**Kick-off: parcel hexacopter for a coastal postal operator**

A postal operator wants an electric hexacopter to carry small parcels across a bay, where the road takes too long. We are a small firm building to order, at about 60 aircraft a year, and each customer has its own radios and paint.

The working route is 12 km over the sea in 15 minutes with a 2 kg parcel. The design payload is 5 kg, in a parcel up to 145 × 180 × 110 mm that is loaded level and kept behind a key. With 5 kg aboard we want 0.35 hours of flight at no more than 2.8 kW in a hover, and full thrust of at least 1.7 times the weight. The target mass is 16.6 kg ready to fly without a parcel. Take-off mass must stay below 25 kg, the limit of the operator's permit.

The landing pads are 2.6 m across, and the whole aircraft must stay inside that circle. Between sites it travels in a van bay 1.1 m square and 0.85 m high. One person readies it, stows it and changes the batteries without tools. The operator's chargers serve 44.4 V battery sets.

It lives in salt air and flies in rain. It must take a level landing at 3 g with the full parcel. The pilot needs a steadied view ahead and straight down, and must be able to cut all the motors by radio even if the flight computer has failed.

We have a general workshop for metal, plastics, composites and electronics, subcontractors for moulding, casting and finishing, and the usual catalogue suppliers.

Please come back with a layout, the load cases and a verdict on each target.

# The design

**Rotors against the battery**

The permit allows 25 kg, so I size everything for a heavy aircraft and then try to come in below it. Six 30 inch propellers sit on a 1,600 mm motor circle. Neighbouring motors are then 800 mm apart and the tips pass with 38 mm between them. The span over the blades is 2 × (800 + 381) = 2,362 mm, inside the pad.

Smaller rotors would make a handier machine, but hover power rises as diameter falls. At 24 inches, 2.8 kW becomes about 3.5 kW, and 0.35 hours would take 1,225 Wh. Two six-cell 30 Ah packs in series give the 44.4 V the chargers need and hold 1,332 Wh. At 2.8 kW the flight takes 980 Wh, or 74 % of that, which leaves a reserve.

Each rotor gives 75 N at 3,200 rpm for 3 N m. At 24.1 kg loaded, a hover needs 39.4 N per rotor, so 1.6 N m at about 2,320 rpm. The motor is rated at 1.8 N m continuous. Six shafts take 6 × 1.58 × 243 = 2.3 kW and the electronics about 20 W, so motors and controllers together must reach 83 % efficiency to stay within 2.8 kW. The motor is a bought 8112 stator and magnet ring, driving directly. I make the base, cap and shaft around it.

The speed controllers could sit in the hub. That would put six heat sources under the canopy and run three phase leads through every arm. I put each one in an aluminium housing under its motor, with a gap pad to the 3 mm floor. The arm's tubes then carry only a power pair and a signal lead.

**Where the arm folds**

A 2.4 m aircraft has to fit a 1.1 m bay. Arms that unplug would mean making six power connections outdoors in salt air on every trip. Folding down at the hub fails on height: from the root's mouth the arm reaches 686 mm, and its axis is only 605 mm above the ground. So the hinge goes out to 381.5 mm from the centre. The folded arm then hangs with its end 127 mm clear of the ground. The blades fold inward along the arm, and the aircraft measures 996 mm over the blade bolts.

At full thrust the fold carries 75 N × 418 mm = 31 N m. I set the 8 mm hinge pin 7.5 mm below the arm's axis, so lift presses solid faces together above it. With about 25 mm between the pin and those faces, the couple is 1.2 kN. An over-centre latch would need adjusting and would clamp on one side only. A threaded sleeve pulls all round: M45 × 1.5 on the fork, with a lip that draws in a 45° cone on the tongue. Tightened to 8 N m, it preloads the joint with about 1.1 kN at a friction of 0.13. Run back, it travels 44 mm in all and clears the hinge. While it is locked, an O-ring keeps it from turning.

The arms are bought 35 × 32 mm carbon tube. At the root's mouth the moment is 75 × 634 = 47.6 N m on a section modulus of 1,268 mm³, or 38 MPa. Even a quasi-isotropic carbon laminate bears some 300 MPa, and the pin and rivet holes lie on the neutral axis. Three loose turns of cable in the outer tube give nearly 90 mm of slack, enough to bend at the fold and to draw the pod's plug out for service.

**A stack under the hub**

The arm roots are 44 mm blocks screwed between two 3 mm plates, which take the arm's bending as push and pull. The plates are phenolic laminate. It insulates beneath the power board and doesn't corrode against aluminium. Aluminium plate would be stiffer, but about twice as heavy at the same thickness.

Batteries and parcel are the heavy items. Side by side they would shift the balance with every parcel, so I stack them on the centre line: battery cage, tray, parcel box. Both housings are 1 mm 5052 sheet, laser cut and folded, because 60 a year won't repay press tools. The cage is slotted to cool the packs. The box is closed, with sealed upright corners. Its door hinges below the floor, so there is no sill to lift a parcel over. The opening is 164 mm wide and 124 mm high, and 202 mm of length remains in front of the lock.

Four struts lean out 20° to a skid track of 628 mm and are clamped to the tray on the way down. At 3 g, 24.1 kg puts 177 N on each. The skid lies 147 mm outboard of the clamp, so the strut sees 26 N m there. On a 20 × 17 mm tube that is 69 MPa. The skid touches down on foam near its ends, 165 mm beyond the struts, so its 16 × 13 mm tube sees 29 N m and 129 MPa. That tube and the printed clamp, which passes the strut's moment into the tray, concern me most.

**Making it in sixties**

There are 360 of each arm piece a year, which suits turning and milling from 6061 bar. I keep most pieces round so that the lathe does the bulk of the work. Tees, tray clamps and aerial saddles are printed PA12, which needs no tooling; the tray clamp's leaning bore would also need an awkward set-up on a mill. The canopy is ASA sheet formed over one tool, and its skirt tapers 3 mm a side over the first 52 mm. The laminate plates are routed, and the seals are cut from foam sheet.

Screws are stainless, the aluminium pieces we make are anodised or painted, and boards are lacquered. Metal set on carbon gets a barrier sealant, because salt water would otherwise make a cell of the pair.

**Current, compass and stop**

Full power is 6 × 3 N m × 335 rad/s = 6.0 kW at the shafts, or about 162 A at 84 % efficiency, for seconds. Two 180 A anti-spark plugs serve as isolators and feed a distribution board with a 40 A fuse and a power switch for each arm. Each regulator has its own fuse, so one fault leaves the other branches alive. The main leads run side by side under the compass, which stands on 75 mm posts about 90 mm above them. The pilot's radio opens all six power switches on a line of its own, past the flight controller. It also has a 5 V regulator of its own, because a feed through that controller would take the stop with it if the supply there failed. The camera is a bought three-axis gimbal on silicone dampers.

**Order of assembly and service**

Motors and pods are built first, then the tubes are bonded in a jig that holds root, fold and pod upright. Arms go on the lower plate. The tray, cage and box follow as one unit, and holes in the cage's roof let a key reach the arm screws afterwards. Struts are bolted before their skid tees are bonded, so the struts aim the skids. The upper plate, camera, canopy and batteries come next, and the propellers last. In service, two thumb screws free the battery hatch, and a pod unplugs inside the end of its tube.

**Against the brief**

- Pad: met on size, 2,362 mm against 2,600. That leaves 119 mm each way for landing error, to be proved in flight.
- Van bay: met, 996 mm wide and about 730 high. The motors have no brake, so for the road a loose foam block, 70 mm thick, goes between each pair of folded blades and its arm, about 280 mm from the motor, with a hook-and-loop strap round them all. Six are to come with the aircraft, but they aren't in the model yet; how well they hold is to be tested on the road.
- Parcel size, level loading and key: met, with 164 × 202 × 124 mm of room.
- 44.4 V: met only with the two packs in series. Each is 22.2 V with a plug of its own, so each aircraft needs a series lead for charging, not yet drawn: two QS10 sockets, one pack's plus joined to the other's minus, and a plug for the operator's charger on the end.
- Mass ready to fly: missed. I estimate 19.1 kg against 16.6, to be confirmed on the scales. Before release the aircraft must lose 2.5 kg, or the operator must agree to 19.1. Where the weight can come off has still to be worked out: the packs weigh 6 kg and the aluminium in the arms and rotors 4.3 kg. The model doesn't have this saving.
- Take-off mass: to be confirmed on the scales. The estimate is 24.1 kg with 5 kg aboard, which leaves less than 1 kg for its own error and a customer's extras.
- Thrust: to be tested on a bench. Six rotors at 75 N give 450 N against 236 N, or 1.9 times the weight.
- Hover power, 0.35 hours and the 12 km route: to be tested. The hover closes only if the motor's data show that 83 %; otherwise weight must come off. The route means 48 km/h, and its power against a head wind has still to be worked out.
- 3 g landing: to be drop tested, with an eye on the skids and the tray clamps. Before that I must work out the clamp's share of the strut's 26 N m: with all of it, its 20 × 10 mm neck sees 78 MPa, above the 48 or so of printed PA12, and it must become aluminium.
- Handling without tools: every joint is made for it, but 8 N m on a 52 mm rim is a hard grip. To be tested with several people; if they can't reach it, the rim must grow.
- Rain and salt: to be tested. The canopy is open round the arms to let heat out, so the lacquer matters. The packs sit behind open slots, and their sealing must be settled with the supplier.
- View ahead and down: met, the camera tilts from 25° up to 90° down. How steady the picture is has to be tested in flight.
- Radio stop: met in the wiring, but the radio's reach along the 12 km isn't shown and needs a link budget. With its own line and its own regulator, it works past a flight controller that has hung or lost its supply. If the radio's regulator fails, the radio stop is lost, so the flight controller must be set to fly home and land when it no longer hears the radio. A broken stop lead also stops nothing. I chose that so a loose wire can't drop the aircraft in flight, and it makes a stop test part of every pre-flight check.
- Customers' radios and paint: the sheet housings can be painted to order. Other radios need a stop output and their own holes in the upper plate, to be drawn for each order.

design.py (build123d, millimetres) builds the pieces and their assembly, and ends with product, the parts list, where each made piece names the folder of its shop programs. Its other words: bodies: what moves as one, the first standing still; joins: how the copies of a body hold; joints: a tree, each at 0 in the pose drawn; stops: copies that meet at the end of a range; cables: drawn only; order: each copy with the way it comes from, and how far; show: about six seconds of the product at work; carries: the load of its use; yearly: how many are made in a year; spec: the ratings, loads, sizes and flows of such a product; drives: what moves each axis; tools: tool points with their payload; balances: it walks, flies, swims or balances. Part 1 of 4:

FILE: design.py
"""Postal delivery hexacopter: six folding arms with 30 inch rotors, a battery cage and a parcel box."""
import functools
import math

from build123d import *


# ---- Layout; the nose points to -y, arm 1 to +x
ARMS = 6
ARM_ANGLES = [360 / ARMS * k for k in range(ARMS)]
ARM_Z = 605
MOTOR_R = 800
ROTOR_ANGLES = [96, 142, 30, 40, 157, 170]
TUBE_D, TUBE_BORE = 35, 32
BOND = 0.1  # play of a bonded socket
SOCKET_D = TUBE_D + BOND
CROSS_PIN_D, CROSS_PIN_L = 3, 40
RIVET_D, RIVET_HOLE = 3, 3.1
CLEAR = {2.5: 2.9, 3: 3.4, 4: 4.5}  # clearance holes, ISO 273
PITCH = {2.5: 0.45, 3: 0.5, 4: 0.7, 5: 0.8}
TAP_DRILL = {2.5: 2.05, 3: 2.5, 4: 3.3, 5: 4.2}
LEAD_IN = 0.5
BOARD_T = 1.6
TIGHT = 0.02  # a seat that a bought pin or ring is pressed into is this much under size


def four(x, y):
    return [(x, y), (-x, y), (-x, -y), (x, -y)]


def pairs(xs, y):
    return [(x, side * y) for x in xs for side in (1, -1)]


def swung(point, angle):
    """A point of the plan, turned about the origin."""
    c, s = math.cos(math.radians(angle)), math.sin(math.radians(angle))
    return (point[0] * c - point[1] * s, point[0] * s + point[1] * c, *point[2:])


def both_sides(half):
    """A whole outline from its +x half."""
    return [*half, *[(-p[0], *p[1:]) for p in half[::-1]]]


# ---- Arm root; x runs outward from its inner face
ROOT_R = 100
ROOT_SIDE, ROOT_CORNER_D, ROOT_BLOCK = 44, 60, 34
ROOT_FLARE_END, ROOT_FLARE_R, ROOT_FLARE_HIGH = 58, 34, 41
ROOT_NECK_D, ROOT_L = 40, 66
ROOT_STOP = 4  # shoulder for the tube
ROOT_PIN_X, ROOT_WAIST = 17, 14
ROOT_HOLES = pairs((6, 28), 16)
ROOT_THREAD = 8.5
ROOT_SEAT_HOLE = 4.1  # close holes in the lower plate aim each arm within 0.3 degrees

# ---- Fold; x runs outward from the faces that butt
FOLD_R = 390
# The sleeve is a union nut: it screws on to the fork, and its lip draws the tongue's cone in until the faces butt (8 N m gives 1.1 kN).
# The hinge pin is a coiled spring pin that rubs in its bushes with 3 N m: the arm sinks to its stop and stays folded.
HINGE_X, HINGE_Z, HINGE_PIN_D, HINGE_PIN_L = -8.5, -7.5, 8, 32  # under the sleeve
BUSH_D, BUSH_L, BUSH_FLANGE_D, BUSH_FLANGE_T = 10, 6, 15, 1
TONGUE_W, TONGUE_R = 12, 8
FORK_GAP, FORK_DEEP = TONGUE_W + 2 * BUSH_FLANGE_T + 0.1, 17
KNUCKLE_R, KNUCKLE_FLAT, KNUCKLE_RUNOUT = 10, 23, 1.5
FOLD_WAY_Z, FOLD_WAY_R = 1, 5  # the cable way is the tube's bore above the hinge
LOCK_THREAD, LOCK_PITCH, LOCK_THREAD_X0, LOCK_THREAD_X1 = 45, 1.5, -36, -25
FOLD_SOCKET_D, BEAD_D, NOSE_D, CONE_X = 40, 43, 43, 3.5
FORK_END, FORK_COLLAR, FORK_SEAT, FORK_HOLLOW = -64, -50, -27, (-19, 28)
FORK_RIVET_X, TONGUE_RIVET_X = -58.5, 61
SEAL_X, SEAL_GROOVE_W, SEAL_GROOVE_D, SEAL_BORE, SEAL_CORD = 8, 2, 37.9, 37.5, 1.5  # the O-ring's drag keeps the sleeve from turning
SLEEVE_START, SLEEVE_END, TONGUE_BEAD, TONGUE_END, TONGUE_WEB = LOCK_THREAD_X0, 12, 56, 66, 5
SLEEVE_D, SLEEVE_BORE, SLEEVE_LIP_D, SLEEVE_EDGE, SLEEVE_RIM_D, SLEEVE_RIM_X = 48, 43.4, 40.2, 3, 52, -27
FLUTES, FLUTE_D, FLUTE_DEEP, FLUTE_L, LUG_DEEP = 12, 8, 1, 30, 1.5
SLEEVE_THREAD_X1 = LOCK_THREAD_X1 + 2 * LOCK_PITCH  # the sleeve's thread runs on past the fork's, so that the cone seats before the thread ends
SLEEVE_TRAVEL = TONGUE_BEAD - SLEEVE_END

# ---- Pod; the origin is where the motor's axis crosses the arm's
CLAMP_X0, CLAMP_X1, CLAMP_D, CLAMP_BORE, CLAMP_SEAT = -43, 39, 40, 35.05, 13
PAD_W, PAD_Z = 26, 21
EAR_W, EAR_Z, EAR_END, EAR_R = 11, -35, 24, 3
CLAMP_BLEND = 7.5
SLIT = 1.5
PINCH_X, PINCH_Z = (-32, -9.5, 13), -28
BAND_SLITS, BAND_SLIT_Z = (-21, 2, EAR_END + SLIT / 2), 8
KEY_X, KEY_HOLE = (-14, -5), 3.1  # two screws a side reach through the tube's wall and keep the motor upright
LAMP_SOCKET_D, LAMP_SOCKET_X = 35, 15
PAD_HOLES = pairs((-38, 29.5), 9.5)  # close to the housing's screws, so that the floor bends little
POD_WAY_X, POD_WAY_D = 22.5, 18  # passes the pod's plug
POD_PLUG_X, PLUG_WRAP = -66, (34, 10)  # the pod unplugs from the arm inside the tube's end
GROMMET_HOLE, GROMMET_BORE, GROMMET_D, GROMMET_LIP = 12, 8, 16, 2
HOUSING_X0, HOUSING_X1, HOUSING_W, HOUSING_R, HOUSING_WALL = -72, 37, 56, 4, 1.6
HOUSING_EDGE, HOUSING_EDGE_X = 1, -40
FLOOR_T = 3  # it carries the rotor's thrust and rocking moment from the housing's feet to the clamp
FLOOR_Z = PAD_Z + FLOOR_T
POD_GASKET_T, POD_GASKET_W = 2, 4  # soft closed-cell foam, which presses too lightly to bow the floor
FOOT_D, FOOT_H = 5, 1.3  # the housing stands on four feet, which set its gasket's squeeze
HOUSING_Z0, HOUSING_Z1, CEILING_T = FLOOR_Z + FOOT_H, 42, 3
TURRET_X0, TURRET_X1, TURRET_Z, TURRET_RAMP = -70, -46, 55, 8  # the raised end, over the capacitors
TURRET_ROOMS = [(-48, 46), (-54.5, 53)]  # how far out and up each reaches
HOUSING_HOLES, HOUSING_THREAD = pairs((-67.5, 32.5), 23.5), 7
POST_W, POCKET_R = 8, 3.2
ESC_X0, ESC_X1, ESC_W, ESC_Z, ESC_R = -63, 12, 50, 27, 3
ESC_HOLES, STANDOFF_D = pairs((-43, 7), 21.5), 4.2
GAP_PAD_X, GAP_PAD = -13, (18, 40, 3.5)  # squeezed to 3
ESC_PADS = {"plus": (3, -3.5), "minus": (3, 3.5), "signal": (9, 0), "lamp plus": (9, 9), "lamp minus": (9, -9)}
PHASE_HOLES, PHASE_HOLE_D, PHASE_LEAD_D = [(-25, -13), (-27.5, 0), (-25, 13)], 4.5, 2.6
BULLET_D, BULLET_Z = 3.5, 35  # the motor plugs into the board as the housing is set down
LENS_D, LENS_L, LENS_EDGE, LENS_WALL, LENS_ROOM_D = 39, 13, 6, 2.5, 31
LENS_RIBS, LENS_RIB_W = 10, 2
LENS_SPIGOT_D, LENS_SPIGOT_L, LENS_BORE, LENS_LEDGE_D, LAMP_X = LAMP_SOCKET_D - 0.4, 7, 21.5, 19, 1
LENS_TAB, LENS_TAB_Z = (11, 18), -34
LENS_SCREW_X, LENS_SCREW_HOLE = 35.5, 2.4
LAMP_D, LAMP_PADS = 21, {"plus": (0, 1.5), "minus": (0, -1.5)}

# ---- Motor, 81 x 12 stator
MOTOR_HOLES, MOTOR_CIRCLE = 4, 40
PILOT_D, PILOT_L, PILOT_SEAT, PILOT_DEEP = 28, 1, 28.1, 1.3
BASE_D, BASE_RIM_Z, BASE_HUB_D, BASE_HUB_Z, BASE_STEP_D, STATOR_BORE = 79, 45, 48, 49.5, 33, 30
BASE_VENTS, BASE_VENT_R, BASE_VENT_D = (-117, -91, -65, -39, -13, 13, 39, 65, 91, 117), 31, 11
BEARING_BORE, BEARING_D, BEARING_W, BEARING_STOP_D = 12, 24, 6, 21  # 6901
LOW_BEARING_Z, POST_Z = 48, 75.2
STATOR_D, STATOR_Z, STATOR_H, SLOTS, POLES = 81, 54, 12, 36, 40
BELL_D, BELL_BORE, BELL_Z0, BELL_Z1 = 87, 84.6, 46, 72
CAP_SPIGOT_Z, CAP_BORE, CAP_UNDER_Z, CAP_Z, CAP_BOSS_D, CAP_BOSS_Z = 68.5, 81, 76, 78, 34, 82
VENTS, VENT_Z, VENT_H, VENT_CUT_D, VENT_CUT_R = 12, 72.6, 3.2, 25, 51
SHAFT_HEAD_D, SHAFT_HEAD_L, SHAFT_THREAD = 16, 2, 11
JOURNAL_D, SHAFT_SEAT_D, CAP_HOLE_D = 11.99, 12.05, 12  # the shaft slides in its bearings and is pressed into the warmed cap
SHAFT_HOLLOW = (7, 18)
# Each finished bell, and each propeller with its pair of blades, is balanced to G6.3 with dabs of putty
END_WASHER_T = 1.2

# ---- Propeller, 30 x 10.5 inch
PROP_R, PROP_PITCH, PIVOT_X, PIVOT_D, PIVOT_HOLE = 381, 267, 22, 8, 8.03
PIVOT_SEAT = 2  # a steel sleeve, sunk in the yoke and held in the plate, takes each blade's 1 kN off its bolt
YOKE_R, YOKE_END_R, YOKE_T, YOKE_POST_W = 16, 9, 9, 18
YOKE_HOLES = four(5.5, 9.5)
BLADE_ROOT_R, BLADE_ROOT_T, BLADE_NECK, BLADE_WASHER_T = 12.5, 6.5, 16, 0.5
BLADE_SPRING_H = 0.5  # a disc spring, 0.9 high when free, gives each pivot 0.4 N m of friction
YOKE_H = YOKE_T + BLADE_ROOT_T + 2 * BLADE_WASHER_T + BLADE_SPRING_H
PROP_PLATE_T = 4
# along the blade from its pivot: leading edge, trailing edge, thickness, share of the pitch angle, rise
BLADE_ROWS = [(BLADE_NECK, 12, -12, 6.2, 0, 0), (34, 14, -17, 6.2, 0.3, 0), (56, 18, -30, 6, 0.65, 0), (84, 21, -41, 5.5, 0.9, 0), (120, 21, -39, 5, 1, 0),
              (170, 19, -32, 4.4, 1, 0), (225, 16, -26, 3.6, 1, -1), (280, 12, -21, 2.8, 1, -2), (325, 7, -17, 2.2, 1, -4), (348, 1, -15, 1.6, 1, -5), (PROP_R - PIVOT_X, -7, -14, 1, 1, -6)]

# ---- Hub
PLATE_T = 3
LOWER_Z = ARM_Z - ROOT_SIDE / 2 - PLATE_T
UPPER_Z = ARM_Z + ROOT_SIDE / 2
DECK_Z = UPPER_Z + PLATE_T
LOWER_OUTLINE = both_sides([(29, -204, 18), (46, -146, 28), (104, -112, 60), (150, -36, 60), (150, 36, 60), (104, 112, 60), (46, 146, 30), (26, 168, 16)])
UPPER_CORNER, UPPER_CORNER_R = (136, 27), 10
GASKET_T, GASKET_W, RIM_GAP = 2.5, 10, 1.7
RIM_Z = LOWER_Z + PLATE_T + RIM_GAP
CANOPY_WALL = 1.6
# height over the rim, and the corners of the +x half from nose to tail
CANOPY_ROWS = [
    (0, [(28, -203), (46, -146), (104, -112), (149, -36), (149, 36), (104, 112), (46, 146), (25, 167)]),
    (26, [(27, -201), (45, -145), (103, -111), (148, -35), (148, 35), (103, 111), (45, 145), (24, 165)]),
    (52, [(26, -199), (44, -143), (101, -109), (146, -34), (146, 34), (101, 109), (44, 143), (23, 163)]),
    (65, [(25, -197), (43, -141), (90, -100), (136, -30), (137, 32), (97, 105), (45, 140), (23, 159)]),
    (76, [(24, -194), (42, -139), (72, -90), (112, -25), (115, 30), (87, 102), (48, 137), (23, 153)]),
    (87, [(23, -190), (41, -137), (59, -85), (83, -22), (89, 30), (80, 101), (53, 134), (23, 147)]),
    (104, [(21, -181), (38, -133), (52, -82), (68, -22), (74, 30), (76, 100), (58, 130), (23, 139)]),
    (119, [(19, -163), (34, -123), (47, -78), (61, -22), (67, 30), (73, 99), (60, 126), (23, 132)]),
    (131, [(16, -132), (28, -104), (40, -68), (53, -20), (61, 30), (69, 97), (58, 121), (22, 126)]),
    (139, [(12, -86), (20, -70), (29, -46), (41, -12), (49, 28), (58, 90), (50, 111), (18, 116)]),
    (143, [(6, -22), (10, -16), (14, -4), (19, 12), (23, 34), (27, 70), (23, 86), (9, 90)]),
]
SPINE_H, SPINE_RISE, SPINE_SECTION = 2, (52, 87), [(29, 45), (25, 150)]  # a raised strip from nose to tail; it grows out of the skin between two heights
ARCH_W, ARCH_Z, ARCH_R = 58, 32, 10  # its top over the arm's axis
TRIM_R0, TRIM_R1, TRIM_GAP = 139, 153, 0.6
TRIM_SCREW, TRIM_FOOT_D = (144.5, 25.8), 5.6
COAX_Z, ARM_TIE_R, STRUT_TIE_Z = 27, 186, (520, 465)

# ---- What the canopy covers
PDB_APOTHEM, PDB_STAND = 70, 6
PDB_Z = LOWER_Z + PLATE_T + PDB_STAND
PDB_HOLES = [swung((73, 0), a + 30) for a in ARM_ANGLES]
ARM_PIN_R, ARM_PIN_PITCH = PDB_APOTHEM - 16, 7.2  # XT60 pins
MAIN_TERMINALS = {"plus": (-10, 10), "minus": (10, 10)}
TERMINAL_W, TERMINAL_H, TERMINAL_ROWS, TERMINAL_PITCH, TERMINAL_HOLE = 13, 10, 5, 2.54, 1.475  # M6 press-fit power terminal, 25 pins, 250 A
SIGNAL_HEADER, STOP_HEADERS = (0, -62), {"button": (6, 63), "radio": (-6, 63)}
REGULATOR_PADS, REGULATOR_PITCH, RADIO_FEED_PAD = [(50, 29), (-50, 29), (50, -29)], 4, (-50, -29)  # the middle of each pair
PACK_SOCKETS, PACK_BODY, PACK_PIN, PACK_SOCKET_PITCH = [(22, 128), (-22, 128)], (40, 19), 10, 27  # QS10
BUTTON_AT, BUTTON_D = (0, 147), 12
DAMPER_HOLE, DAMPER_GAP, SMALL_PLATE_T = 6, 10, 2
FC_TRAY, FC_DAMPERS, FC_SIZE = (70, 100), four(27, 42), (42, 72, 18)
FC_TRAY_Z = DECK_Z + DAMPER_GAP
MAST_Y, MAST_HOLES, MAST_H = 47, four(41, 25), 75  # the mast holds the compass away from the main leads
RECEIVER_SIZE, RECEIVER_HOLES = (56, 46, 14), [(22, 0), (-22, 0)]
LINK_AT, LINK_SIZE, LINK_HOLES = (0, -90), (64, 44, 16), [(26, 0), (-26, 0)]
MODULE_SIZE, MODULE_HOLES = (24, 44, 12), [(0, 17), (0, -17)]
REGULATORS, RADIO_AT = [(62, 34), (-62, 34), (62, -34)], (-62, -34)
RADIO_REGULATOR_AT = (-87, 41)  # feeds the pilot radio alone, so that its stop outlives the flight controller
DECK_WAYS, LEG_COAX_AT = [(62, 0), (-62, 0), (0, 92)], (-90, -23)

# ---- Landing gear
LEG_LEAN, LEG_Y, SKID_X = 20, 50, 314
LEG_D, LEG_BORE = 20, 17
SKID_D, SKID_BORE, SKID_L = 16, 13, 574
FOAM_D, FOAM_BORE, FOAM_L = 32, 15.5, 150
SKID_Z = FOAM_D / 2
TEE_D, TEE_RING_D, TEE_H, TEE_SEAT, PRINT_PLAY = 24.5, 22, 44, 10, 0.3
LEG_SOCKET_BASE, LEG_SOCKET_T, LEG_SOCKET_D, LEG_SOCKET_FLATS, LEG_SOCKET_L, LEG_SOCKET_SEAT, LEG_BOLT_S = (30, 40), 13, 26, 25, 40, 7, 28
LEG_SOCKET_HOLES, LEG_SOCKET_THREAD, LEG_BOLT_HOLE, LEG_SOCKET_R = four(9, 15.5), 8, 3.1, 4
COLLAR_D, COLLAR_L, COLLAR_EAR_W, COLLAR_BOLT = 27, 18, 10, 17.5


def leg_x(z):
    return SKID_X - (z - SKID_Z) * math.tan(math.radians(LEG_LEAN))


LEG_RUN = (LOWER_Z - SKID_Z) / math.cos(math.radians(LEG_LEAN))
LEG_L = LEG_RUN - LEG_SOCKET_SEAT - TEE_SEAT

# ---- Tray, battery cage and parcel box
TRAY_Z, TRAY_T, TRAY_GAP = 413, 2, 10
TRAY_MID = TRAY_Z + TRAY_T + TRAY_GAP / 2
CAGE_Z = TRAY_Z + 2 * TRAY_T + TRAY_GAP
TRAY_EAR_X = 149
TRAY_OUTLINE = both_sides([(80, -124, 6), (96, -110, 6), (TRAY_EAR_X, -61, 5), (TRAY_EAR_X, -39, 5), (96, -20, 12), (96, 20, 12), (TRAY_EAR_X, 39, 5), (TRAY_EAR_X, 61, 5), (96, 110, 6), (86, 127, 4)])
TRAY_EAR_BOLTS = (132, 143)
CAGE_W, CAGE_L, CAGE_H, CAGE_T, CAGE_FLANGE = 166, 224, 139, 1, 12
CAGE_SIDE_BOLTS, CAGE_FRONT_BOLTS, CAGE_BOLT_OUT = (-100, -35, 35, 100), (-62, 0, 62), 7
CAGE_BOLTS = [*[(side * (CAGE_W / 2 + CAGE_BOLT_OUT), y) for side in (1, -1) for y in CAGE_SIDE_BOLTS], *[(x, -CAGE_L / 2 - CAGE_BOLT_OUT) for x in CAGE_FRONT_BOLTS]]
SLOT_W, SLOT_PITCH, SLOT_L, SLOT_BRIDGE = 5.5, 12, 40, 5
FRONT_FIELD, SIDE_FIELD = (138, 118), (198, 118)
CORNER_GAP, RELIEF, BOX_RELIEF = 0.2, 4, 3
HATCH_SCREWS, HATCH_W, HATCH_FLANGE, HATCH_LIP, HATCH_NOTCH, HATCH_NOTCH_R = [(50, 121), (-50, 121)], 160, 15, 14, (88, 46), 8
HOOK_X, HOOK_W, HOOK_H, HOOK_SLOT = 56, 14, 6, (17, 3)  # two hooks on the hatch's lip drop into the roof
KEY_WAY_D, KEY_WAY_X = 9, 74  # holes in the roof, under the arms' screws
POSTS, POST_D, POST_HOLE, POST_THREAD = four(74, 72), 8, 8.4, 9
PACK_SIZE, PACK_Y, PACK_PAD_T, PACK_STOP = (64, 205, 112), -2.5, 2, (60, 30, 6)
STRAP_X, STRAP_W, STRAP_T = (46, -46), 20, 1.2
PULL_LOOP = (56, 11, 16)
BOX_W, BOX_L, BOX_H, BOX_T, BOX_FLANGE = 166, 222, 137, 1, 12
BOX_Z = TRAY_Z - BOX_H
DOOR_T, DOOR_H, DOOR_LIFT, DOOR_LOCK_Z = 1.2, 133, 0.3, 380
DOOR_SEAL_T, DOOR_SEAL_W, DOOR_GAP = 2, 6, 1.3
DOOR_Y = BOX_L / 2 + DOOR_GAP + DOOR_T  # its outer face
DOOR_HINGE_PITCH, DOOR_HINGE_REACH, DOOR_HINGE_RISE, LEAF_T, STUD_D = 25, 15, 5.5, 5, 3  # the hinge lies under the floor, so that a parcel slides out level
LOCK_L = 16
HEADER_H, HEADER_FLANGE = 12, 15
LOCK_HOLE = (16.2, 13.7)

# ---- Camera and aerials
CAMERA_Y, CAMERA_Z, BALL_D = -177, 503, 66
CAMERA_PLATE_Y = -170  # the gimbal hangs ahead of the plate's middle, and pans 8 clear of the cage
CAMERA_PLATE, CAMERA_DAMPERS, CAMERA_HOLES, CAMERA_WAY_D = (52, 50), four(18, 17), [(11, 0), (-11, 0)], 8
CAMERA_PLATE_Z = LOWER_Z - DAMPER_GAP - SMALL_PLATE_T
AERIAL_R, AERIAL_ARMS = 285, (0, 3, 5)
SADDLE_W, SADDLE_D, SADDLE_H, SADDLE_BOLT_Y, SADDLE_EAR_T = 24, 42, 36, 26, 5
JACK_D, JACK_L, JACK_FLANGE, SMA_D, SMA_L = 5, 8, 2, 6.35, 7  # SMA jack, 1/4-36
LEG_AERIAL_Z, LEG_AERIAL_REACH, LEG_AERIAL_SPLAY, LEG_AERIAL_Y = 349, 38, 22, (-4, 20)

ON = (Align.CENTER, Align.CENTER, Align.MIN)
UNDER = (Align.CENTER, Align.CENTER, Align.MAX)
CUT = Mode.SUBTRACT


# ================================================================ Features that recur
def outline(corners, plane=Plane.XY):
    """A polygon of corners (x, y) or (x, y, radius)."""
    with BuildSketch(plane) as sketch:
        with BuildLine():
            Polyline([c[:2] for c in corners], close=True)
        make_face()
        for x, y, r in (c for c in corners if len(c) > 2):
            fillet(sketch.vertices().sort_by_distance((x, y, 0))[0], r)
    return sketch.sketch


def lathe_x(profile):
    """The half section of a piece that is turned about x, from (x, diameter) pairs."""
    return outline([(x, d / 2) for x, d in profile])


def lathe_z(profile):
    """The same about z."""
    return outline([(d / 2, z) for z, d in profile], Plane.XZ)


def drilled(d, depth):
    Cylinder(d / 2, depth, align=UNDER, mode=CUT)


def tapped(size, depth):
    """A blind thread, with its pilot hole two pitches deeper."""
    drilled(size, depth)
    drilled(TAP_DRILL[size], depth + 2 * PITCH[size])


def level(points, z):
    return Locations([(x, y, z) for x, y in points])


def from_below(points, z):
    return Locations([Location((x, y, z), (180, 0, 0)) for x, y in points])


def cross_hole(x, d, z=0):
    with Locations(Location((x, 0, z), (90, 0, 0))):
        Hole(d / 2)


def tube(d, bore, length, cross_holes=()):
    with BuildPart() as part:
        with BuildSketch(Plane.YZ):
            Circle(d / 2)
            Circle(bore / 2, mode=CUT)
        extrude(amount=length)
        for x, hole in cross_holes:
            cross_hole(x, hole)
    return part.part


def ring(d, bore, height):
    with BuildPart() as part:
        Cylinder(d / 2, height, align=ON)
        Hole(bore / 2)
    return part.part


def plate(face, thickness):
    with BuildPart() as part:
        extrude(face, amount=thickness, dir=(0, 0, 1))
    return part.part


def holes(points, d):
    with Locations(points):
        Circle(d / 2, mode=CUT)


# ================================================================ Arm
ROOT_INSIDE = [(ROOT_L, SOCKET_D + 2 * LEAD_IN), (ROOT_L - LEAD_IN, SOCKET_D), (ROOT_STOP, SOCKET_D), (ROOT_STOP, TUBE_BORE), (0, TUBE_BORE)]


def make_arm_root():
    with BuildPart() as part:
        with BuildSketch():
            with BuildLine():
                Polyline((ROOT_FLARE_END, ROOT_NECK_D / 2), (ROOT_L - LEAD_IN, ROOT_NECK_D / 2), (ROOT_L, ROOT_NECK_D / 2 - LEAD_IN),
                         *[(x, d / 2) for x, d in ROOT_INSIDE], (0, ROOT_CORNER_D / 2), (ROOT_BLOCK, ROOT_CORNER_D / 2))
                RadiusArc((ROOT_BLOCK, ROOT_CORNER_D / 2), (ROOT_FLARE_END, ROOT_NECK_D / 2), -ROOT_FLARE_R)
            make_face()
        revolve(axis=Axis.X)
        with BuildSketch(Plane.XZ):
            Rectangle(2 * ROOT_BLOCK, ROOT_SIDE)
            Rectangle(2 * ROOT_L, ROOT_FLARE_HIGH)  # the flare lies on the canopy's gasket
        extrude(amount=ROOT_SIDE / 2, both=True, mode=Mode.INTERSECT)
        with BuildSketch(Plane.YZ.offset(ROOT_PIN_X)):
            Circle(ROOT_CORNER_D)
            Circle(ROOT_NECK_D / 2, mode=CUT)
        extrude(amount=ROOT_WAIST / 2, both=True, mode=CUT)
        with level(ROOT_HOLES, ROOT_SIDE / 2):
            tapped(4, ROOT_THREAD)
        with from_below(ROOT_HOLES, -ROOT_SIDE / 2):
            tapped(4, ROOT_THREAD)
        cross_hole(ROOT_PIN_X, CROSS_PIN_D)
    return part.part


# The tubes are bought cut to length. Each arm is bonded in a jig that holds root, fold and pod upright, and its tubes are drilled there through their fittings.
# Pins, rivets, bolts and clamps are set on the carbon with a barrier sealant, against salt air
INNER_TUBE_R = ROOT_R + ROOT_STOP
INNER_TUBE_L = FOLD_R + FORK_SEAT - INNER_TUBE_R
OUTER_TUBE_R = FOLD_R + SLEEVE_END
OUTER_TUBE_L = MOTOR_R + CLAMP_SEAT - OUTER_TUBE_R


def make_inner_tube():
    return tube(TUBE_D, TUBE_BORE, INNER_TUBE_L, [(ROOT_PIN_X - ROOT_STOP, CROSS_PIN_D), (FOLD_R + FORK_RIVET_X - INNER_TUBE_R, RIVET_HOLE)])


def make_outer_tube():
    return tube(TUBE_D, TUBE_BORE, OUTER_TUBE_L, [(TONGUE_RIVET_X - SLEEVE_END, RIVET_HOLE), *[(MOTOR_R + x - OUTER_TUBE_R, KEY_HOLE) for x in KEY_X]])


FORK_TAIL = [(FORK_END, BEAD_D - 1), (FORK_END + 0.5, BEAD_D), (FORK_COLLAR - 3, BEAD_D), (FORK_COLLAR, FOLD_SOCKET_D), (LOCK_THREAD_X0, FOLD_SOCKET_D),
             (LOCK_THREAD_X0, NOSE_D), (LOCK_THREAD_X0 + 1, LOCK_THREAD)]
FORK_NOSE = [(LOCK_THREAD_X1 - 1, LOCK_THREAD), (LOCK_THREAD_X1, NOSE_D), (-0.5, NOSE_D), (0, NOSE_D - 1)]
FORK_INSIDE = [FORK_HOLLOW, (FORK_SEAT, FORK_HOLLOW[1]), (FORK_SEAT, SOCKET_D), (FORK_END + LEAD_IN, SOCKET_D), (FORK_END, SOCKET_D + 2 * LEAD_IN)]
KNUCKLE_Z = HINGE_Z + HINGE_X  # the flat that the folded arm rests on, with 190 mm2


def knuckle_relief():
    """What the fork loses underneath, so that the arm swings past it."""
    far = -KNUCKLE_FLAT - KNUCKLE_RUNOUT
    return outline([(0, 0), (0, KNUCKLE_Z, KNUCKLE_R), (far, KNUCKLE_Z, KNUCKLE_RUNOUT), (far, -SLEEVE_D), (SLEEVE_D, -SLEEVE_D), (SLEEVE_D, 0)], Plane.XZ)


def fold_way():
    with BuildSketch(Plane.YZ) as sketch:
        Circle(TUBE_BORE / 2 - 0.5)
        split(bisect_by=Plane.XZ.offset(-FOLD_WAY_Z), keep=Keep.BOTTOM)
        fillet(sketch.vertices().group_by(Axis.Y)[0], FOLD_WAY_R)
    return sketch.sketch


def make_fold_fork():
    with BuildPart() as part:
        revolve(lathe_x([*FORK_TAIL, *FORK_NOSE, (0, 0), (FORK_HOLLOW[0], 0), *FORK_INSIDE]), axis=Axis.X)
        extrude(fold_way(), amount=-FORK_SEAT, dir=(-1, 0, 0), mode=CUT)
        with BuildSketch(Plane.YZ):
            with Locations((0, FOLD_WAY_Z + FOLD_WAY_R)):
                Rectangle(FORK_GAP, SLEEVE_D, align=(Align.CENTER, Align.MAX))
        extrude(amount=-FORK_DEEP, mode=CUT)
        extrude(knuckle_relief(), amount=SLEEVE_D, both=True, mode=CUT)
        cross_hole(HINGE_X, HINGE_PIN_D - TIGHT, HINGE_Z)
        cross_hole(FORK_RIVET_X, RIVET_HOLE)
    return part.part


def cone_x(d):
    """Where the tongue's 45 degree cone has this diameter."""
    return CONE_X + (NOSE_D - d) / 2


TONGUE_OUTSIDE = [(0, NOSE_D - 1), (0.5, NOSE_D), (CONE_X, NOSE_D), (cone_x(FOLD_SOCKET_D), FOLD_SOCKET_D),
                  (TONGUE_END - LEAD_IN, FOLD_SOCKET_D), (TONGUE_END, FOLD_SOCKET_D - 2 * LEAD_IN)]
TONGUE_INSIDE = [(TONGUE_END, SOCKET_D + 2 * LEAD_IN), (TONGUE_END - LEAD_IN, SOCKET_D), (SLEEVE_END, SOCKET_D), (SLEEVE_END, TUBE_BORE), (TONGUE_WEB, TUBE_BORE)]


def make_fold_tongue():
    with BuildPart() as part:
        revolve(lathe_x([(0, 0), *TONGUE_OUTSIDE, *TONGUE_INSIDE, (TONGUE_WEB, 0)]), axis=Axis.X)
        with BuildSketch(Plane.YZ.offset(SEAL_X - SEAL_GROOVE_W / 2)):
            Circle(SLEEVE_D / 2)
            Circle(SEAL_GROOVE_D / 2, mode=CUT)
        extrude(amount=SEAL_GROOVE_W, mode=CUT)
        extrude(fold_way(), amount=TONGUE_WEB, dir=(1, 0, 0), mode=CUT)
        with BuildSketch(Plane.XZ):
            with Locations((HINGE_X, HINGE_Z)):
                Circle(TONGUE_R)
                Rectangle(-HINGE_X, 2 * TONGUE_R, align=(Align.MIN, Align.CENTER))
        extrude(amount=TONGUE_W / 2, both=True)
        cross_hole(HINGE_X, BUSH_D - TIGHT, HINGE_Z)
        cross_hole(TONGUE_RIVET_X, RIVET_HOLE)
    return part.part


STOP_RING_OUTSIDE = [(TONGUE_BEAD, BEAD_D), (TONGUE_END - 0.5, BEAD_D), (TONGUE_END, BEAD_D - 1)]
STOP_RING_INSIDE = [(TONGUE_END, FOLD_SOCKET_D + BOND), (TONGUE_BEAD, FOLD_SOCKET_D + BOND)]


def make_stop_ring():
    """Keeps the opened sleeve on the tongue."""
    with BuildPart() as part:
        revolve(lathe_x([*STOP_RING_OUTSIDE, *STOP_RING_INSIDE]), axis=Axis.X)
        cross_hole(TONGUE_RIVET_X, RIVET_HOLE)
    return part.part


SLEEVE_RIM = [(SLEEVE_START, SLEEVE_RIM_D - 1), (SLEEVE_START + 0.5, SLEEVE_RIM_D), (SLEEVE_RIM_X - 1, SLEEVE_RIM_D), (SLEEVE_RIM_X, SLEEVE_RIM_D - 2), (SLEEVE_RIM_X, SLEEVE_D)]
SLEEVE_LIP = [(SLEEVE_END, SLEEVE_LIP_D + 0.6), (SLEEVE_END - 0.3, SLEEVE_LIP_D), (cone_x(SLEEVE_LIP_D), SLEEVE_LIP_D), (cone_x(SLEEVE_BORE), SLEEVE_BORE)]
FLUTE_R, LUG_R = SLEEVE_D / 2 + FLUTE_D / 2 - FLUTE_DEEP, SLEEVE_RIM_D / 2 + FLUTE_D / 2 - LUG_DEEP


def make_lock_sleeve():
    with BuildPart() as part:
        revolve(lathe_x([*SLEEVE_RIM, (SLEEVE_END, SLEEVE_D), *SLEEVE_LIP, (SLEEVE_THREAD_X1, SLEEVE_BORE), (SLEEVE_THREAD_X1, LOCK_THREAD), (SLEEVE_START, LOCK_THREAD)]), axis=Axis.X)
        fillet(part.faces().sort_by(Axis.X)[-1].outer_wire().edges(), SLEEVE_EDGE)
        for radius, start, length in ((FLUTE_R, SLEEVE_END, FLUTE_L), (LUG_R, SLEEVE_RIM_X, SLEEVE_RIM_X - SLEEVE_START)):
            with BuildSketch(Plane.YZ.offset(start)):
                with PolarLocations(radius, FLUTES):
                    Circle(FLUTE_D / 2)
            extrude(amount=-length, mode=CUT)
    return part.part


# ================================================================ Pod
def clamp_section(ears):
    """The clamp seen from its end: a ring with a pad on top and, if asked, the ears below."""
    with BuildSketch() as sketch:
        Circle(CLAMP_D / 2)
        Rectangle(PAD_W, PAD_Z, align=(Align.CENTER, Align.MIN))
        if ears:
            Rectangle(EAR_W, -EAR_Z, align=(Align.CENTER, Align.MAX))
            fillet(sketch.vertices().group_by(Axis.Y)[0], EAR_R)
            fillet([v for v in sketch.vertices() if -CLAMP_D / 2 < v.Y < 0 and abs(v.X) < EAR_W], CLAMP_BLEND)
        fillet([v for v in sketch.vertices() if 1 < v.Y < PAD_Z - 1], CLAMP_BLEND)
    return sketch.sketch


def make_pod_clamp():
    with BuildPart() as part:
        extrude(Plane.YZ.offset(CLAMP_X0) * clamp_section(True), amount=EAR_END - CLAMP_X0)
        extrude(Plane.YZ.offset(EAR_END) * clamp_section(False), amount=CLAMP_X1 - EAR_END)
        revolve(lathe_x([(CLAMP_X0, 0), (CLAMP_X0, CLAMP_BORE + 2 * LEAD_IN), (CLAMP_X0 + LEAD_IN, CLAMP_BORE), (CLAMP_SEAT, CLAMP_BORE), (CLAMP_SEAT, TUBE_BORE),
                         (LAMP_SOCKET_X, TUBE_BORE), (LAMP_SOCKET_X, LAMP_SOCKET_D), (CLAMP_X1, LAMP_SOCKET_D), (CLAMP_X1, 0)]), axis=Axis.X, mode=CUT)
        Box(3 * CLAMP_X1, SLIT, -EAR_Z, align=UNDER, mode=CUT)
        with Locations([(x, 0, BAND_SLIT_Z) for x in BAND_SLITS]):
            Box(SLIT, CLAMP_D, BAND_SLIT_Z - EAR_Z, align=UNDER, mode=CUT)
        for x in KEY_X:
            cross_hole(x, 3)
        with Locations([Location((x, EAR_W / 2, PINCH_Z), (-90, 0, 0)) for x in PINCH_X]):
            drilled(CLEAR[3], EAR_W / 2)
            drilled(3, EAR_W)
        with level(PAD_HOLES, PAD_Z):
            drilled(3, PAD_Z / 2)
        with Locations((POD_WAY_X, 0, PAD_Z)):
            drilled(POD_WAY_D, PAD_Z / 2)
        cross_hole(LENS_SCREW_X, LENS_SCREW_HOLE)
    return part.part


def housing_plan(x0=HOUSING_X0, x1=HOUSING_X1):
    with BuildSketch() as sketch:
        with Locations(((x0 + x1) / 2, 0)):
            RectangleRounded(x1 - x0, HOUSING_W, HOUSING_R)
    return sketch.sketch


def housing_room(inset=HOUSING_WALL, turret_x=None, post_w=POST_W):
    """The plan of the room inside, with posts in its corners; or of a room in the turret, as far as turret_x."""
    x0, side, post = (TURRET_X0 if turret_x else HOUSING_X0) + inset, HOUSING_W / 2 - inset, HOUSING_W / 2 - post_w
    corner = POCKET_R + HOUSING_WALL - inset
    half = [(x0, post, corner), (HOUSING_X0 + post_w, post, 1), (HOUSING_X0 + post_w, side, corner)]
    half += [(turret_x, side, corner)] if turret_x else [(HOUSING_X1 - post_w, side, corner), (HOUSING_X1 - post_w, post, 1), (HOUSING_X1 - inset, post, corner)]
    return outline([*[(x, -y, r) for x, y, r in half], *half[::-1]])


MOTOR_SCREWS = [swung((MOTOR_CIRCLE / 2, 0), 360 / MOTOR_HOLES * (k + 0.5)) for k in range(MOTOR_HOLES)]


def make_pod_housing():
    with BuildPart() as part:
        extrude(Plane.XY.offset(HOUSING_Z0) * housing_plan(), amount=HOUSING_Z1 - HOUSING_Z0)
        chamfer(part.edges().group_by(Axis.Z)[-1], HOUSING_EDGE)
        with BuildSketch(Plane.XY.offset(HOUSING_Z0)):  # the chamfer runs out short of the turret
            add(housing_plan())
            split(bisect_by=Plane.YZ.offset(HOUSING_EDGE_X), keep=Keep.BOTTOM)
        extrude(amount=HOUSING_Z1 - HOUSING_Z0)
        with level(pairs([HOUSING_EDGE_X], HOUSING_W / 2 + HOUSING_EDGE), HOUSING_Z1):
            Cone(0, 2 * HOUSING_EDGE, 2 * HOUSING_EDGE, align=UNDER, mode=CUT)
        extrude(Plane.XY.offset(HOUSING_Z1) * housing_plan(TURRET_X0, TURRET_X1), amount=TURRET_Z - HOUSING_Z1)
        chamfer(part.edges().group_by(Axis.Z)[-1], HOUSING_EDGE)
        extrude(outline([(TURRET_X1, TURRET_Z), (TURRET_X1 - TURRET_RAMP, TURRET_Z), (TURRET_X1, TURRET_Z - TURRET_RAMP)], Plane.XZ), amount=HOUSING_W, both=True, mode=CUT)
        for x, top in ((None, HOUSING_Z1 - CEILING_T), *TURRET_ROOMS):
            extrude(housing_room(turret_x=x), amount=top, dir=(0, 0, 1), mode=CUT)
        with level(HOUSING_HOLES, FLOOR_Z):
            Cylinder(FOOT_D / 2, FOOT_H, align=ON)
        with from_below(HOUSING_HOLES, FLOOR_Z):
            tapped(3, HOUSING_THREAD)
        with level(MOTOR_SCREWS, HOUSING_Z1):
            drilled(CLEAR[4], CEILING_T)
        with level(PHASE_HOLES, HOUSING_Z1):
            drilled(PHASE_HOLE_D, CEILING_T)
        with Locations((0, 0, HOUSING_Z1)):
            drilled(PILOT_SEAT, PILOT_DEEP)
    return part.part


def make_pod_floor():
    with BuildSketch() as sketch:
        add(housing_plan())
        holes(HOUSING_HOLES + PAD_HOLES, CLEAR[3])
        holes(ESC_HOLES, STANDOFF_D)
        holes([(POD_WAY_X, 0)], GROMMET_HOLE)
    return plate(sketch.sketch, FLOOR_T)


def make_pod_gasket():
    with BuildSketch() as sketch:
        add(housing_plan())
        add(housing_room(inset=POD_GASKET_W, post_w=POST_W + 1), mode=CUT)
        holes(HOUSING_HOLES, FOOT_D + 0.2)
    return plate(sketch.sketch, POD_GASKET_T)


def make_controller_board():
    """Lacquered against salt air once it is tested, like the other two boards."""
    with BuildSketch() as sketch:
        with Locations(((ESC_X0 + ESC_X1) / 2, 0)):
            RectangleRounded(ESC_X1 - ESC_X0, ESC_W, ESC_R)
        holes(ESC_HOLES, 3.2)
        holes([*PHASE_HOLES, ESC_PADS["plus"], ESC_PADS["minus"]], 3)
    return plate(sketch.sketch, BOARD_T)


def make_lamp_lens():
    """x runs outward from the clamp's end."""
    with BuildPart() as part:
        revolve(outline([(-LENS_SPIGOT_L, 0), (-LENS_SPIGOT_L, LENS_SPIGOT_D / 2 - LEAD_IN), (LEAD_IN - LENS_SPIGOT_L, LENS_SPIGOT_D / 2), (0, LENS_SPIGOT_D / 2),
                         (0, LENS_D / 2), (LENS_L, LENS_D / 2, LENS_EDGE), (LENS_L, 0)]), axis=Axis.X)
        with BuildSketch(Plane.YZ):
            with PolarLocations(LENS_D / 2 - LENS_EDGE / 2, LENS_RIBS):
                Rectangle(LENS_EDGE - 0.6, LENS_RIB_W)
        extrude(amount=LENS_L - 1)
        with BuildSketch(Plane.XY.offset(LENS_TAB_Z)):  # the tab throws light downward
            with Locations((LENS_TAB[0] / 2, 0)):
                RectangleRounded(*LENS_TAB, 3)
            with Locations([(LENS_TAB[0], y) for y in (-3.5, 3.5)]):
                Circle(1.2, mode=CUT)
        extrude(amount=-LENS_TAB_Z - LENS_BORE / 2)
        ledge = LAMP_X + BOARD_T
        revolve(outline([(-LENS_SPIGOT_L, 0), (-LENS_SPIGOT_L, LENS_BORE / 2), (ledge, LENS_BORE / 2), (ledge, LENS_LEDGE_D / 2), (ledge + 1, LENS_LEDGE_D / 2),
                         (LENS_L - LENS_WALL, LENS_ROOM_D / 2, 1), (LENS_L - LENS_WALL, 0)]), axis=Axis.X, mode=CUT)
        cross_hole(LENS_SCREW_X - CLAMP_X1, 1.8)
    return part.part


def make_lamp_board():
    with BuildPart() as part:
        Cylinder(LAMP_D / 2, BOARD_T, align=ON)
    return part.part


# ================================================================ Motor and propeller
BASE_TOP = [(BASE_RIM_Z, BASE_D), (BASE_RIM_Z, BASE_HUB_D), (BASE_HUB_Z, BASE_HUB_D), (BASE_HUB_Z, BASE_STEP_D), (STATOR_Z, BASE_STEP_D), (STATOR_Z, STATOR_BORE - 0.04),
            (POST_Z - LEAD_IN, STATOR_BORE - 0.04), (POST_Z, STATOR_BORE - 1)]
SEAT_D = BEARING_D - 0.015  # the rings go in with retaining compound, which holds them when the post is hotter than 70 C
BASE_UPPER_SEAT = [(POST_Z, SEAT_D + 0.6), (POST_Z - 0.3, SEAT_D), (POST_Z - BEARING_W, SEAT_D), (POST_Z - BEARING_W, BEARING_STOP_D)]
BASE_LOWER_SEAT = [(LOW_BEARING_Z + BEARING_W, BEARING_STOP_D), (LOW_BEARING_Z + BEARING_W, SEAT_D), (HOUSING_Z1 - PILOT_L + 0.3, SEAT_D), (HOUSING_Z1 - PILOT_L, SEAT_D + 0.6)]
BASE_UNDER = [(HOUSING_Z1 - PILOT_L, PILOT_D - 0.6), (HOUSING_Z1 - PILOT_L + 0.3, PILOT_D), (HOUSING_Z1, PILOT_D), (HOUSING_Z1, BASE_D - 4), (HOUSING_Z1 + 2, BASE_D)]
BASE_VENT_HOLES = [swung((BASE_VENT_R, 0), a) for a in BASE_VENTS]


def make_motor_base():
    with BuildPart() as part:
        revolve(lathe_z([*BASE_TOP, *BASE_UPPER_SEAT, *BASE_LOWER_SEAT, *BASE_UNDER]), axis=Axis.Z)
        for points, d in ((MOTOR_SCREWS, 4), (PHASE_HOLES, PHASE_HOLE_D), (BASE_VENT_HOLES, BASE_VENT_D)):
            with Locations(points):
                Hole(d / 2)
    return part.part


CAP_SKIRT = [(CAP_SPIGOT_Z, BELL_BORE - 0.7), (CAP_SPIGOT_Z + 0.3, BELL_BORE - 0.03), (BELL_Z1, BELL_BORE - 0.03), (BELL_Z1, BELL_D)]
CAP_TOP = [(CAP_Z - 1.5, BELL_D), (CAP_Z - 0.5, BELL_D - 2), (CAP_Z + 0.5, CAP_BOSS_D + 6), (CAP_BOSS_Z, CAP_BOSS_D)]


def make_motor_cap():
    with BuildPart() as part:
        revolve(lathe_z([*CAP_SKIRT, *CAP_TOP, (CAP_BOSS_Z, CAP_HOLE_D + 0.6), (CAP_BOSS_Z - 0.3, CAP_HOLE_D), (CAP_UNDER_Z, CAP_HOLE_D), (CAP_UNDER_Z, CAP_BORE), (CAP_SPIGOT_Z, CAP_BORE)]), axis=Axis.Z)
        with BuildSketch(Plane.XY.offset(VENT_Z)):
            with PolarLocations(VENT_CUT_R, VENTS):
                Circle(VENT_CUT_D / 2)
        extrude(amount=VENT_H, mode=CUT)
        with Locations(YOKE_HOLES):
            Hole(3 / 2)
    return part.part


SHAFT_OUTSIDE = [(LOW_BEARING_Z, JOURNAL_D - 1), (LOW_BEARING_Z + LEAD_IN, JOURNAL_D), (CAP_UNDER_Z, JOURNAL_D), (CAP_UNDER_Z, SHAFT_SEAT_D), (CAP_BOSS_Z, SHAFT_SEAT_D),
                 (CAP_BOSS_Z, SHAFT_HEAD_D - 0.05), (CAP_BOSS_Z + SHAFT_HEAD_L - LEAD_IN, SHAFT_HEAD_D - 0.05), (CAP_BOSS_Z + SHAFT_HEAD_L, SHAFT_HEAD_D - 1)]


def make_motor_shaft():
    with BuildPart() as part:
        revolve(lathe_z([(LOW_BEARING_Z, 0), *SHAFT_OUTSIDE, (CAP_BOSS_Z + SHAFT_HEAD_L, 0)]), axis=Axis.Z)
        with from_below([(0, 0)], LOW_BEARING_Z):
            tapped(5, SHAFT_THREAD)
        with Locations((0, 0, CAP_BOSS_Z + SHAFT_HEAD_L)):
            drilled(*SHAFT_HOLLOW)
    return part.part


def stator_plan():
    with BuildSketch() as sketch:
        Circle(STATOR_D / 2)
        Circle(STATOR_D / 2 - 1.5, mode=CUT)
        with PolarLocations(STATOR_D / 2 - 1, SLOTS, start_angle=180 / SLOTS):
            Rectangle(4, 1.8, mode=CUT)
        with PolarLocations(33.5, SLOTS):
            Rectangle(12.5, 2.4)
        Circle(28)
        with PolarLocations(21.3, 12):
            Circle(4.4, mode=CUT)
        Circle(STATOR_BORE / 2, mode=CUT)
    return sketch.sketch


def make_stator_core():
    return plate(stator_plan(), STATOR_H)


def make_stator_winding():
    with BuildPart() as part:
        with Locations((0, 0, STATOR_H / 2)), PolarLocations(33.5, SLOTS):
            Box(10, 4.6, STATOR_H + 5)
            Box(10, 2.4, STATOR_H, mode=CUT)
        with BuildSketch(Plane.XY.offset(-3.5)):  # the links from coil to coil
            Circle(30.5)
            Circle(25.5, mode=CUT)
        extrude(amount=1.5)
    return part.part


def make_magnet_ring():
    with BuildPart() as part:
        with BuildSketch(Plane.XY.offset(BELL_Z0)):
            Circle(BELL_D / 2)
            Circle(BELL_BORE / 2, mode=CUT)
        extrude(amount=BELL_Z1 - BELL_Z0)
        with Locations((0, 0, STATOR_Z)), PolarLocations(STATOR_D / 2 + 1.2, POLES):
            Box(1.6, 5, STATOR_H, align=ON)
    return part.part


def yoke_plan():
    """A lozenge round the middle and the two pivots."""
    lean = math.degrees(math.asin((YOKE_R - YOKE_END_R) / PIVOT_X))
    tip = PIVOT_X + YOKE_END_R / math.sin(math.radians(lean))
    side = YOKE_R / math.cos(math.radians(lean))
    return outline([(tip, 0, YOKE_END_R), (0, side, YOKE_R), (-tip, 0, YOKE_END_R), (0, -side, YOKE_R)])


PIVOTS = [(PIVOT_X, 0), (-PIVOT_X, 0)]


def make_propeller_yoke():
    with BuildPart() as part:
        extrude(yoke_plan(), amount=YOKE_H, dir=(0, 0, 1))
        with Locations([(side * (YOKE_POST_W / 2 + PIVOT_X), 0, YOKE_T) for side in (1, -1)]):
            Box(2 * PIVOT_X, 2 * YOKE_R, YOKE_H, align=ON, mode=CUT)
        with from_below([(0, 0)], 0):
            drilled(SHAFT_HEAD_D, SHAFT_HEAD_L + 0.5)
        with Locations(YOKE_HOLES):
            Hole(CLEAR[3] / 2)
        with level(PIVOTS, YOKE_T):
            CounterBoreHole(5 / 2, PIVOT_HOLE / 2, PIVOT_SEAT)
    return part.part


def propeller_plate_plan(pivot_hole):
    with BuildSketch() as sketch:
        add(yoke_plan())
        holes(YOKE_HOLES, CLEAR[3])
        holes(PIVOTS, pivot_hole)
    return sketch.sketch


def make_propeller_plate():
    return plate(propeller_plate_plan(PIVOT_HOLE), PROP_PLATE_T)


def aerofoil(x, lead, trail, thick, share, rise, hand):
    angle = share * math.degrees(math.atan(PROP_PITCH / (2 * math.pi * (x + PIVOT_X))))
    points = []
    for k in range(17):
        s = (1 - math.cos(math.pi * k / 8)) / 2
        z = thick / 2 * math.sin(math.pi * k / 8) * (1 + share * (0.45 - 0.9 * s)) + share * (lead - trail) * 0.16 * s * (1 - s)
        y, z = swung((lead + (trail - lead) * s, z), angle)
        points.append((x, hand * y, z + rise))
    return Face(Wire([Edge.make_spline(side, parameters=list(range(9))) for side in (points[:9], points[8:])]))


def blade(hand):
    stop = PIVOT_X - YOKE_POST_W / 2  # folded square, the neck meets the yoke's post
    with BuildPart() as part:
        with BuildSketch(Plane.XY.offset(-BLADE_ROOT_T / 2)):
            Circle(BLADE_ROOT_R)
            Polygon((0, BLADE_ROOT_R), (0, -BLADE_ROOT_R), (BLADE_NECK - 3, -stop), (BLADE_NECK + 1, -stop), (BLADE_NECK + 1, stop), (BLADE_NECK - 3, stop), align=None)
        extrude(amount=BLADE_ROOT_T)
        Hole(PIVOT_D / 2 + 0.03)
        loft([aerofoil(*row, hand) for row in BLADE_ROWS])
    return part.part


def make_anticlockwise_blade():
    return blade(1)


def make_clockwise_blade():
    return blade(-1)


# ================================================================ Canopy
def eased(rows, steps, count):
    """Rows at even steps, on curves that pass through the given ones and never overshoot them."""
    rates = [[(v - u) / h for u, v in zip(a, b)] for a, b, h in zip(rows, rows[1:], steps)]
    slopes = [rates[0], *([2 * p * q / (p + q) if p * q > 0 else 0 for p, q in zip(a, b)] for a, b in zip(rates, rates[1:])), rates[-1]]
    out = []
    for i in range(count):
        s, k = i * sum(steps) / (count - 1), 0
        while k < len(steps) - 1 and s > steps[k]:
            s, k = s - steps[k], k + 1
        t, h = s / steps[k], steps[k]
        out.append([(1 + 2 * t) * (1 - t) ** 2 * a + t * (1 - t) ** 2 * h * p + t * t * (3 - 2 * t) * b + t * t * (t - 1) * h * q
                    for a, b, p, q in zip(rows[k], rows[k + 1], slopes[k], slopes[k + 1])])
    return out

def contour(half, z):
    """Points round one level of the canopy, with its corners blended."""
    corners = [Vector(x, y, z) for x, y in both_sides(half)]
    points = []
    for a, b, c in zip(corners[-1:] + corners, corners, corners[1:] + corners[:1]):
        points += [b + (a - b) * 0.25, b + (a + c - b * 2) * 0.05, b + (c - b) * 0.25, (b + c) / 2]
    return points


@functools.cache
def canopy_loft(wall=0, raised=0):
    """The canopy as a solid; with a wall, the room inside it, which runs 1 below the rim; raised, the skin that its spine is cut from."""
    rows = [[z, *[v for corner in half for v in corner]] for z, half in CANOPY_ROWS]
    steps = [math.hypot(b[0] - a[0], sum(abs(u - v) for u, v in zip(a[1:], b[1:])) / 8) for a, b in zip(rows, rows[1:])]
    grid = [contour(list(zip(row[1::2], row[2::2])), row[0]) for row in eased(rows, steps, 26)]
    sections = []
    for i, row in enumerate(grid):
        below, above = grid[max(i - 1, 0)], grid[min(i + 1, len(grid) - 1)]
        inset = wall - raised * min(max(1.4 * (row[0].Z - SPINE_RISE[0]) / (SPINE_RISE[1] - SPINE_RISE[0]) - 0.4, -0.4), 1)
        points = [p - (row[(k + 1) % len(row)] - row[k - 1]).cross(above[k] - below[k]).normalized() * inset for k, p in enumerate(row)]
        if row is below or row is above:
            points = [Vector(p.X, p.Y, row[0].Z - (inset if row is above else min(wall, 1))) for p in points]
        sections.append(Wire([Edge.make_spline(points, periodic=True, parameters=list(range(len(points) + 1)))]))
    return Solid.make_loft(sections)


def canopy_body(wall=0):
    """The loft with its spine, over whose steps the sheet is drawn thinner."""
    with BuildPart() as part:
        extrude(outline(both_sides([(x - 0.9 * wall, z) for x, z in SPINE_SECTION]), Plane.XZ), amount=-2 * CANOPY_ROWS[0][1][0][1], both=True)
        add(canopy_loft(wall, SPINE_H), mode=Mode.INTERSECT)
        add(canopy_loft(wall))
    return part.part


def arch(width, top, radius, bottom):
    return outline([(-width / 2, bottom), (width / 2, bottom), (width / 2, top, radius), (-width / 2, top, radius)], Plane.YZ)


def make_canopy():
    """A rain hood, sealed along its rim; the gaps round the arms let the units' heat out and air to the barometer."""
    opening = arch(ARCH_W, ARM_Z + ARCH_Z - RIM_Z, ARCH_R, -5)
    with BuildPart() as part:
        add(canopy_body())
        add(canopy_body(CANOPY_WALL), mode=CUT)
        for angle in ARM_ANGLES:
            extrude(Rot(0, 0, angle) * Pos(TRIM_R0 - 5, 0, 0) * opening, amount=30, dir=swung((1, 0, 0), angle), mode=CUT)
    return part.part


def make_arch_trim():
    """Frames an arm's opening and takes a canopy screw; the origin is on the arm's axis, at its inner face."""
    foot = RIM_Z - ARM_Z
    with BuildPart() as part:
        extrude(arch(ARCH_W - BOND, ARCH_Z - BOND / 2, ARCH_R, foot), amount=TRIM_R1 - TRIM_R0, dir=(1, 0, 0))
        extrude(arch(ROOT_SIDE + 2 * TRIM_GAP, ROOT_SIDE / 2 + TRIM_GAP, 4, foot), amount=TRIM_R1 - TRIM_R0, dir=(1, 0, 0), mode=CUT)
        fillet([e for e in part.faces().sort_by(Axis.X)[-1].edges() if e.center().Z > foot + 1], 1.5)
        extrude(arch(7, COAX_Z + 1.3, 1.5, 0), amount=TRIM_R1 - TRIM_R0, dir=(1, 0, 0), mode=CUT)  # open below, so that the canopy lifts off the aerials' leads
        with from_below([(TRIM_SCREW[0] - TRIM_R0, TRIM_SCREW[1])], foot - RIM_GAP):
            Cylinder(TRIM_FOOT_D / 2, RIM_GAP, align=UNDER)  # stands on the plate and sets the gasket's squeeze
            drilled(2.3, 11)
    return part.part


ROOT_SCREWS = [swung((ROOT_R + x, y), a) for a in ARM_ANGLES for x, y in ROOT_HOLES]
TRIM_SCREWS = [swung(TRIM_SCREW, a) for a in ARM_ANGLES]
LEGS = [(1, -LEG_Y), (1, LEG_Y), (-1, LEG_Y), (-1, -LEG_Y)]
LEG_SCREWS = [(side * (leg_x(LOWER_Z) + x), y + dy) for side, y in LEGS for x, dy in LEG_SOCKET_HOLES]
PACK_SOCKET_SCREWS = [(x, y + side * PACK_SOCKET_PITCH / 2) for x, y in PACK_SOCKETS for side in (1, -1)]
CAMERA_DAMPER_HOLES = [(x, CAMERA_PLATE_Y + y) for x, y in CAMERA_DAMPERS]
MAST_POSTS = [(x, MAST_Y + y) for x, y in MAST_HOLES]
UNIT_SCREWS = [*[(x + dx, y + dy) for x, y in [*REGULATORS, RADIO_AT, RADIO_REGULATOR_AT] for dx, dy in MODULE_HOLES], *[(LINK_AT[0] + x, LINK_AT[1] + y) for x, y in LINK_HOLES]]
LOWER_WAYS, UPPER_WAYS = [(0, CAMERA_Y), LEG_COAX_AT], [*DECK_WAYS, LEG_COAX_AT]
EAR_BOLTS = [(side * x, y) for side, y in LEGS for x in TRAY_EAR_BOLTS]


def make_lower_plate():
    with BuildSketch() as sketch:
        add(outline(LOWER_OUTLINE))
        holes(ROOT_SCREWS, ROOT_SEAT_HOLE)
        holes(POSTS, CLEAR[4])
        holes(TRIM_SCREWS + LEG_SCREWS + PDB_HOLES, CLEAR[3])
        holes(PACK_SOCKET_SCREWS, CLEAR[2.5])
        holes(CAMERA_DAMPER_HOLES, DAMPER_HOLE)
        holes(LOWER_WAYS, GROMMET_HOLE)
        holes([BUTTON_AT], BUTTON_D + 0.2)
        with Locations(PACK_SOCKETS):
            RectangleRounded(PACK_BODY[0] + 0.4, PACK_BODY[1] + 0.4, 5, mode=CUT)
    return plate(sketch.sketch, PLATE_T)


def make_upper_plate():
    with BuildSketch() as sketch:
        add(outline([swung((UPPER_CORNER[0], side * UPPER_CORNER[1], UPPER_CORNER_R), a) for a in ARM_ANGLES for side in (-1, 1)]))
        holes(ROOT_SCREWS, CLEAR[4])
        holes(UNIT_SCREWS + MAST_POSTS, CLEAR[3])
        holes(FC_DAMPERS, DAMPER_HOLE)
        holes(UPPER_WAYS, GROMMET_HOLE)
        RectangleRounded(38, 64, 8, mode=CUT)
        holes(POSTS, 9)  # a driver reaches the cage's posts through these
    return plate(sketch.sketch, PLATE_T)


def make_canopy_gasket():
    with BuildSketch() as sketch:
        add(outline(LOWER_OUTLINE))
        add(Face(outline(LOWER_OUTLINE).wire().offset_2d(-GASKET_W)), mode=CUT)
        holes(TRIM_SCREWS, TRIM_FOOT_D + 0.2)
    return plate(sketch.sketch, GASKET_T)


def make_controller_tray():
    with BuildSketch() as sketch:
        RectangleRounded(*FC_TRAY, 8)
        holes(FC_DAMPERS, DAMPER_HOLE)
    return plate(sketch.sketch, SMALL_PLATE_T)


def make_receiver_plate():
    with BuildSketch() as sketch:
        RectangleRounded(2 * MAST_HOLES[0][0] + 12, 2 * MAST_HOLES[0][1] + 12, 6)
        holes(MAST_HOLES + RECEIVER_HOLES, CLEAR[3])
    return plate(sketch.sketch, SMALL_PLATE_T)


def make_camera_plate():
    with BuildSketch() as sketch:
        with Locations((0, CAMERA_PLATE_Y - CAMERA_Y)):
            RectangleRounded(*CAMERA_PLATE, 8)
        holes([(x, y - CAMERA_Y) for x, y in CAMERA_DAMPER_HOLES], DAMPER_HOLE)
        holes(CAMERA_HOLES, CLEAR[3])
        holes([(0, 0)], CAMERA_WAY_D)
    return plate(sketch.sketch, SMALL_PLATE_T)
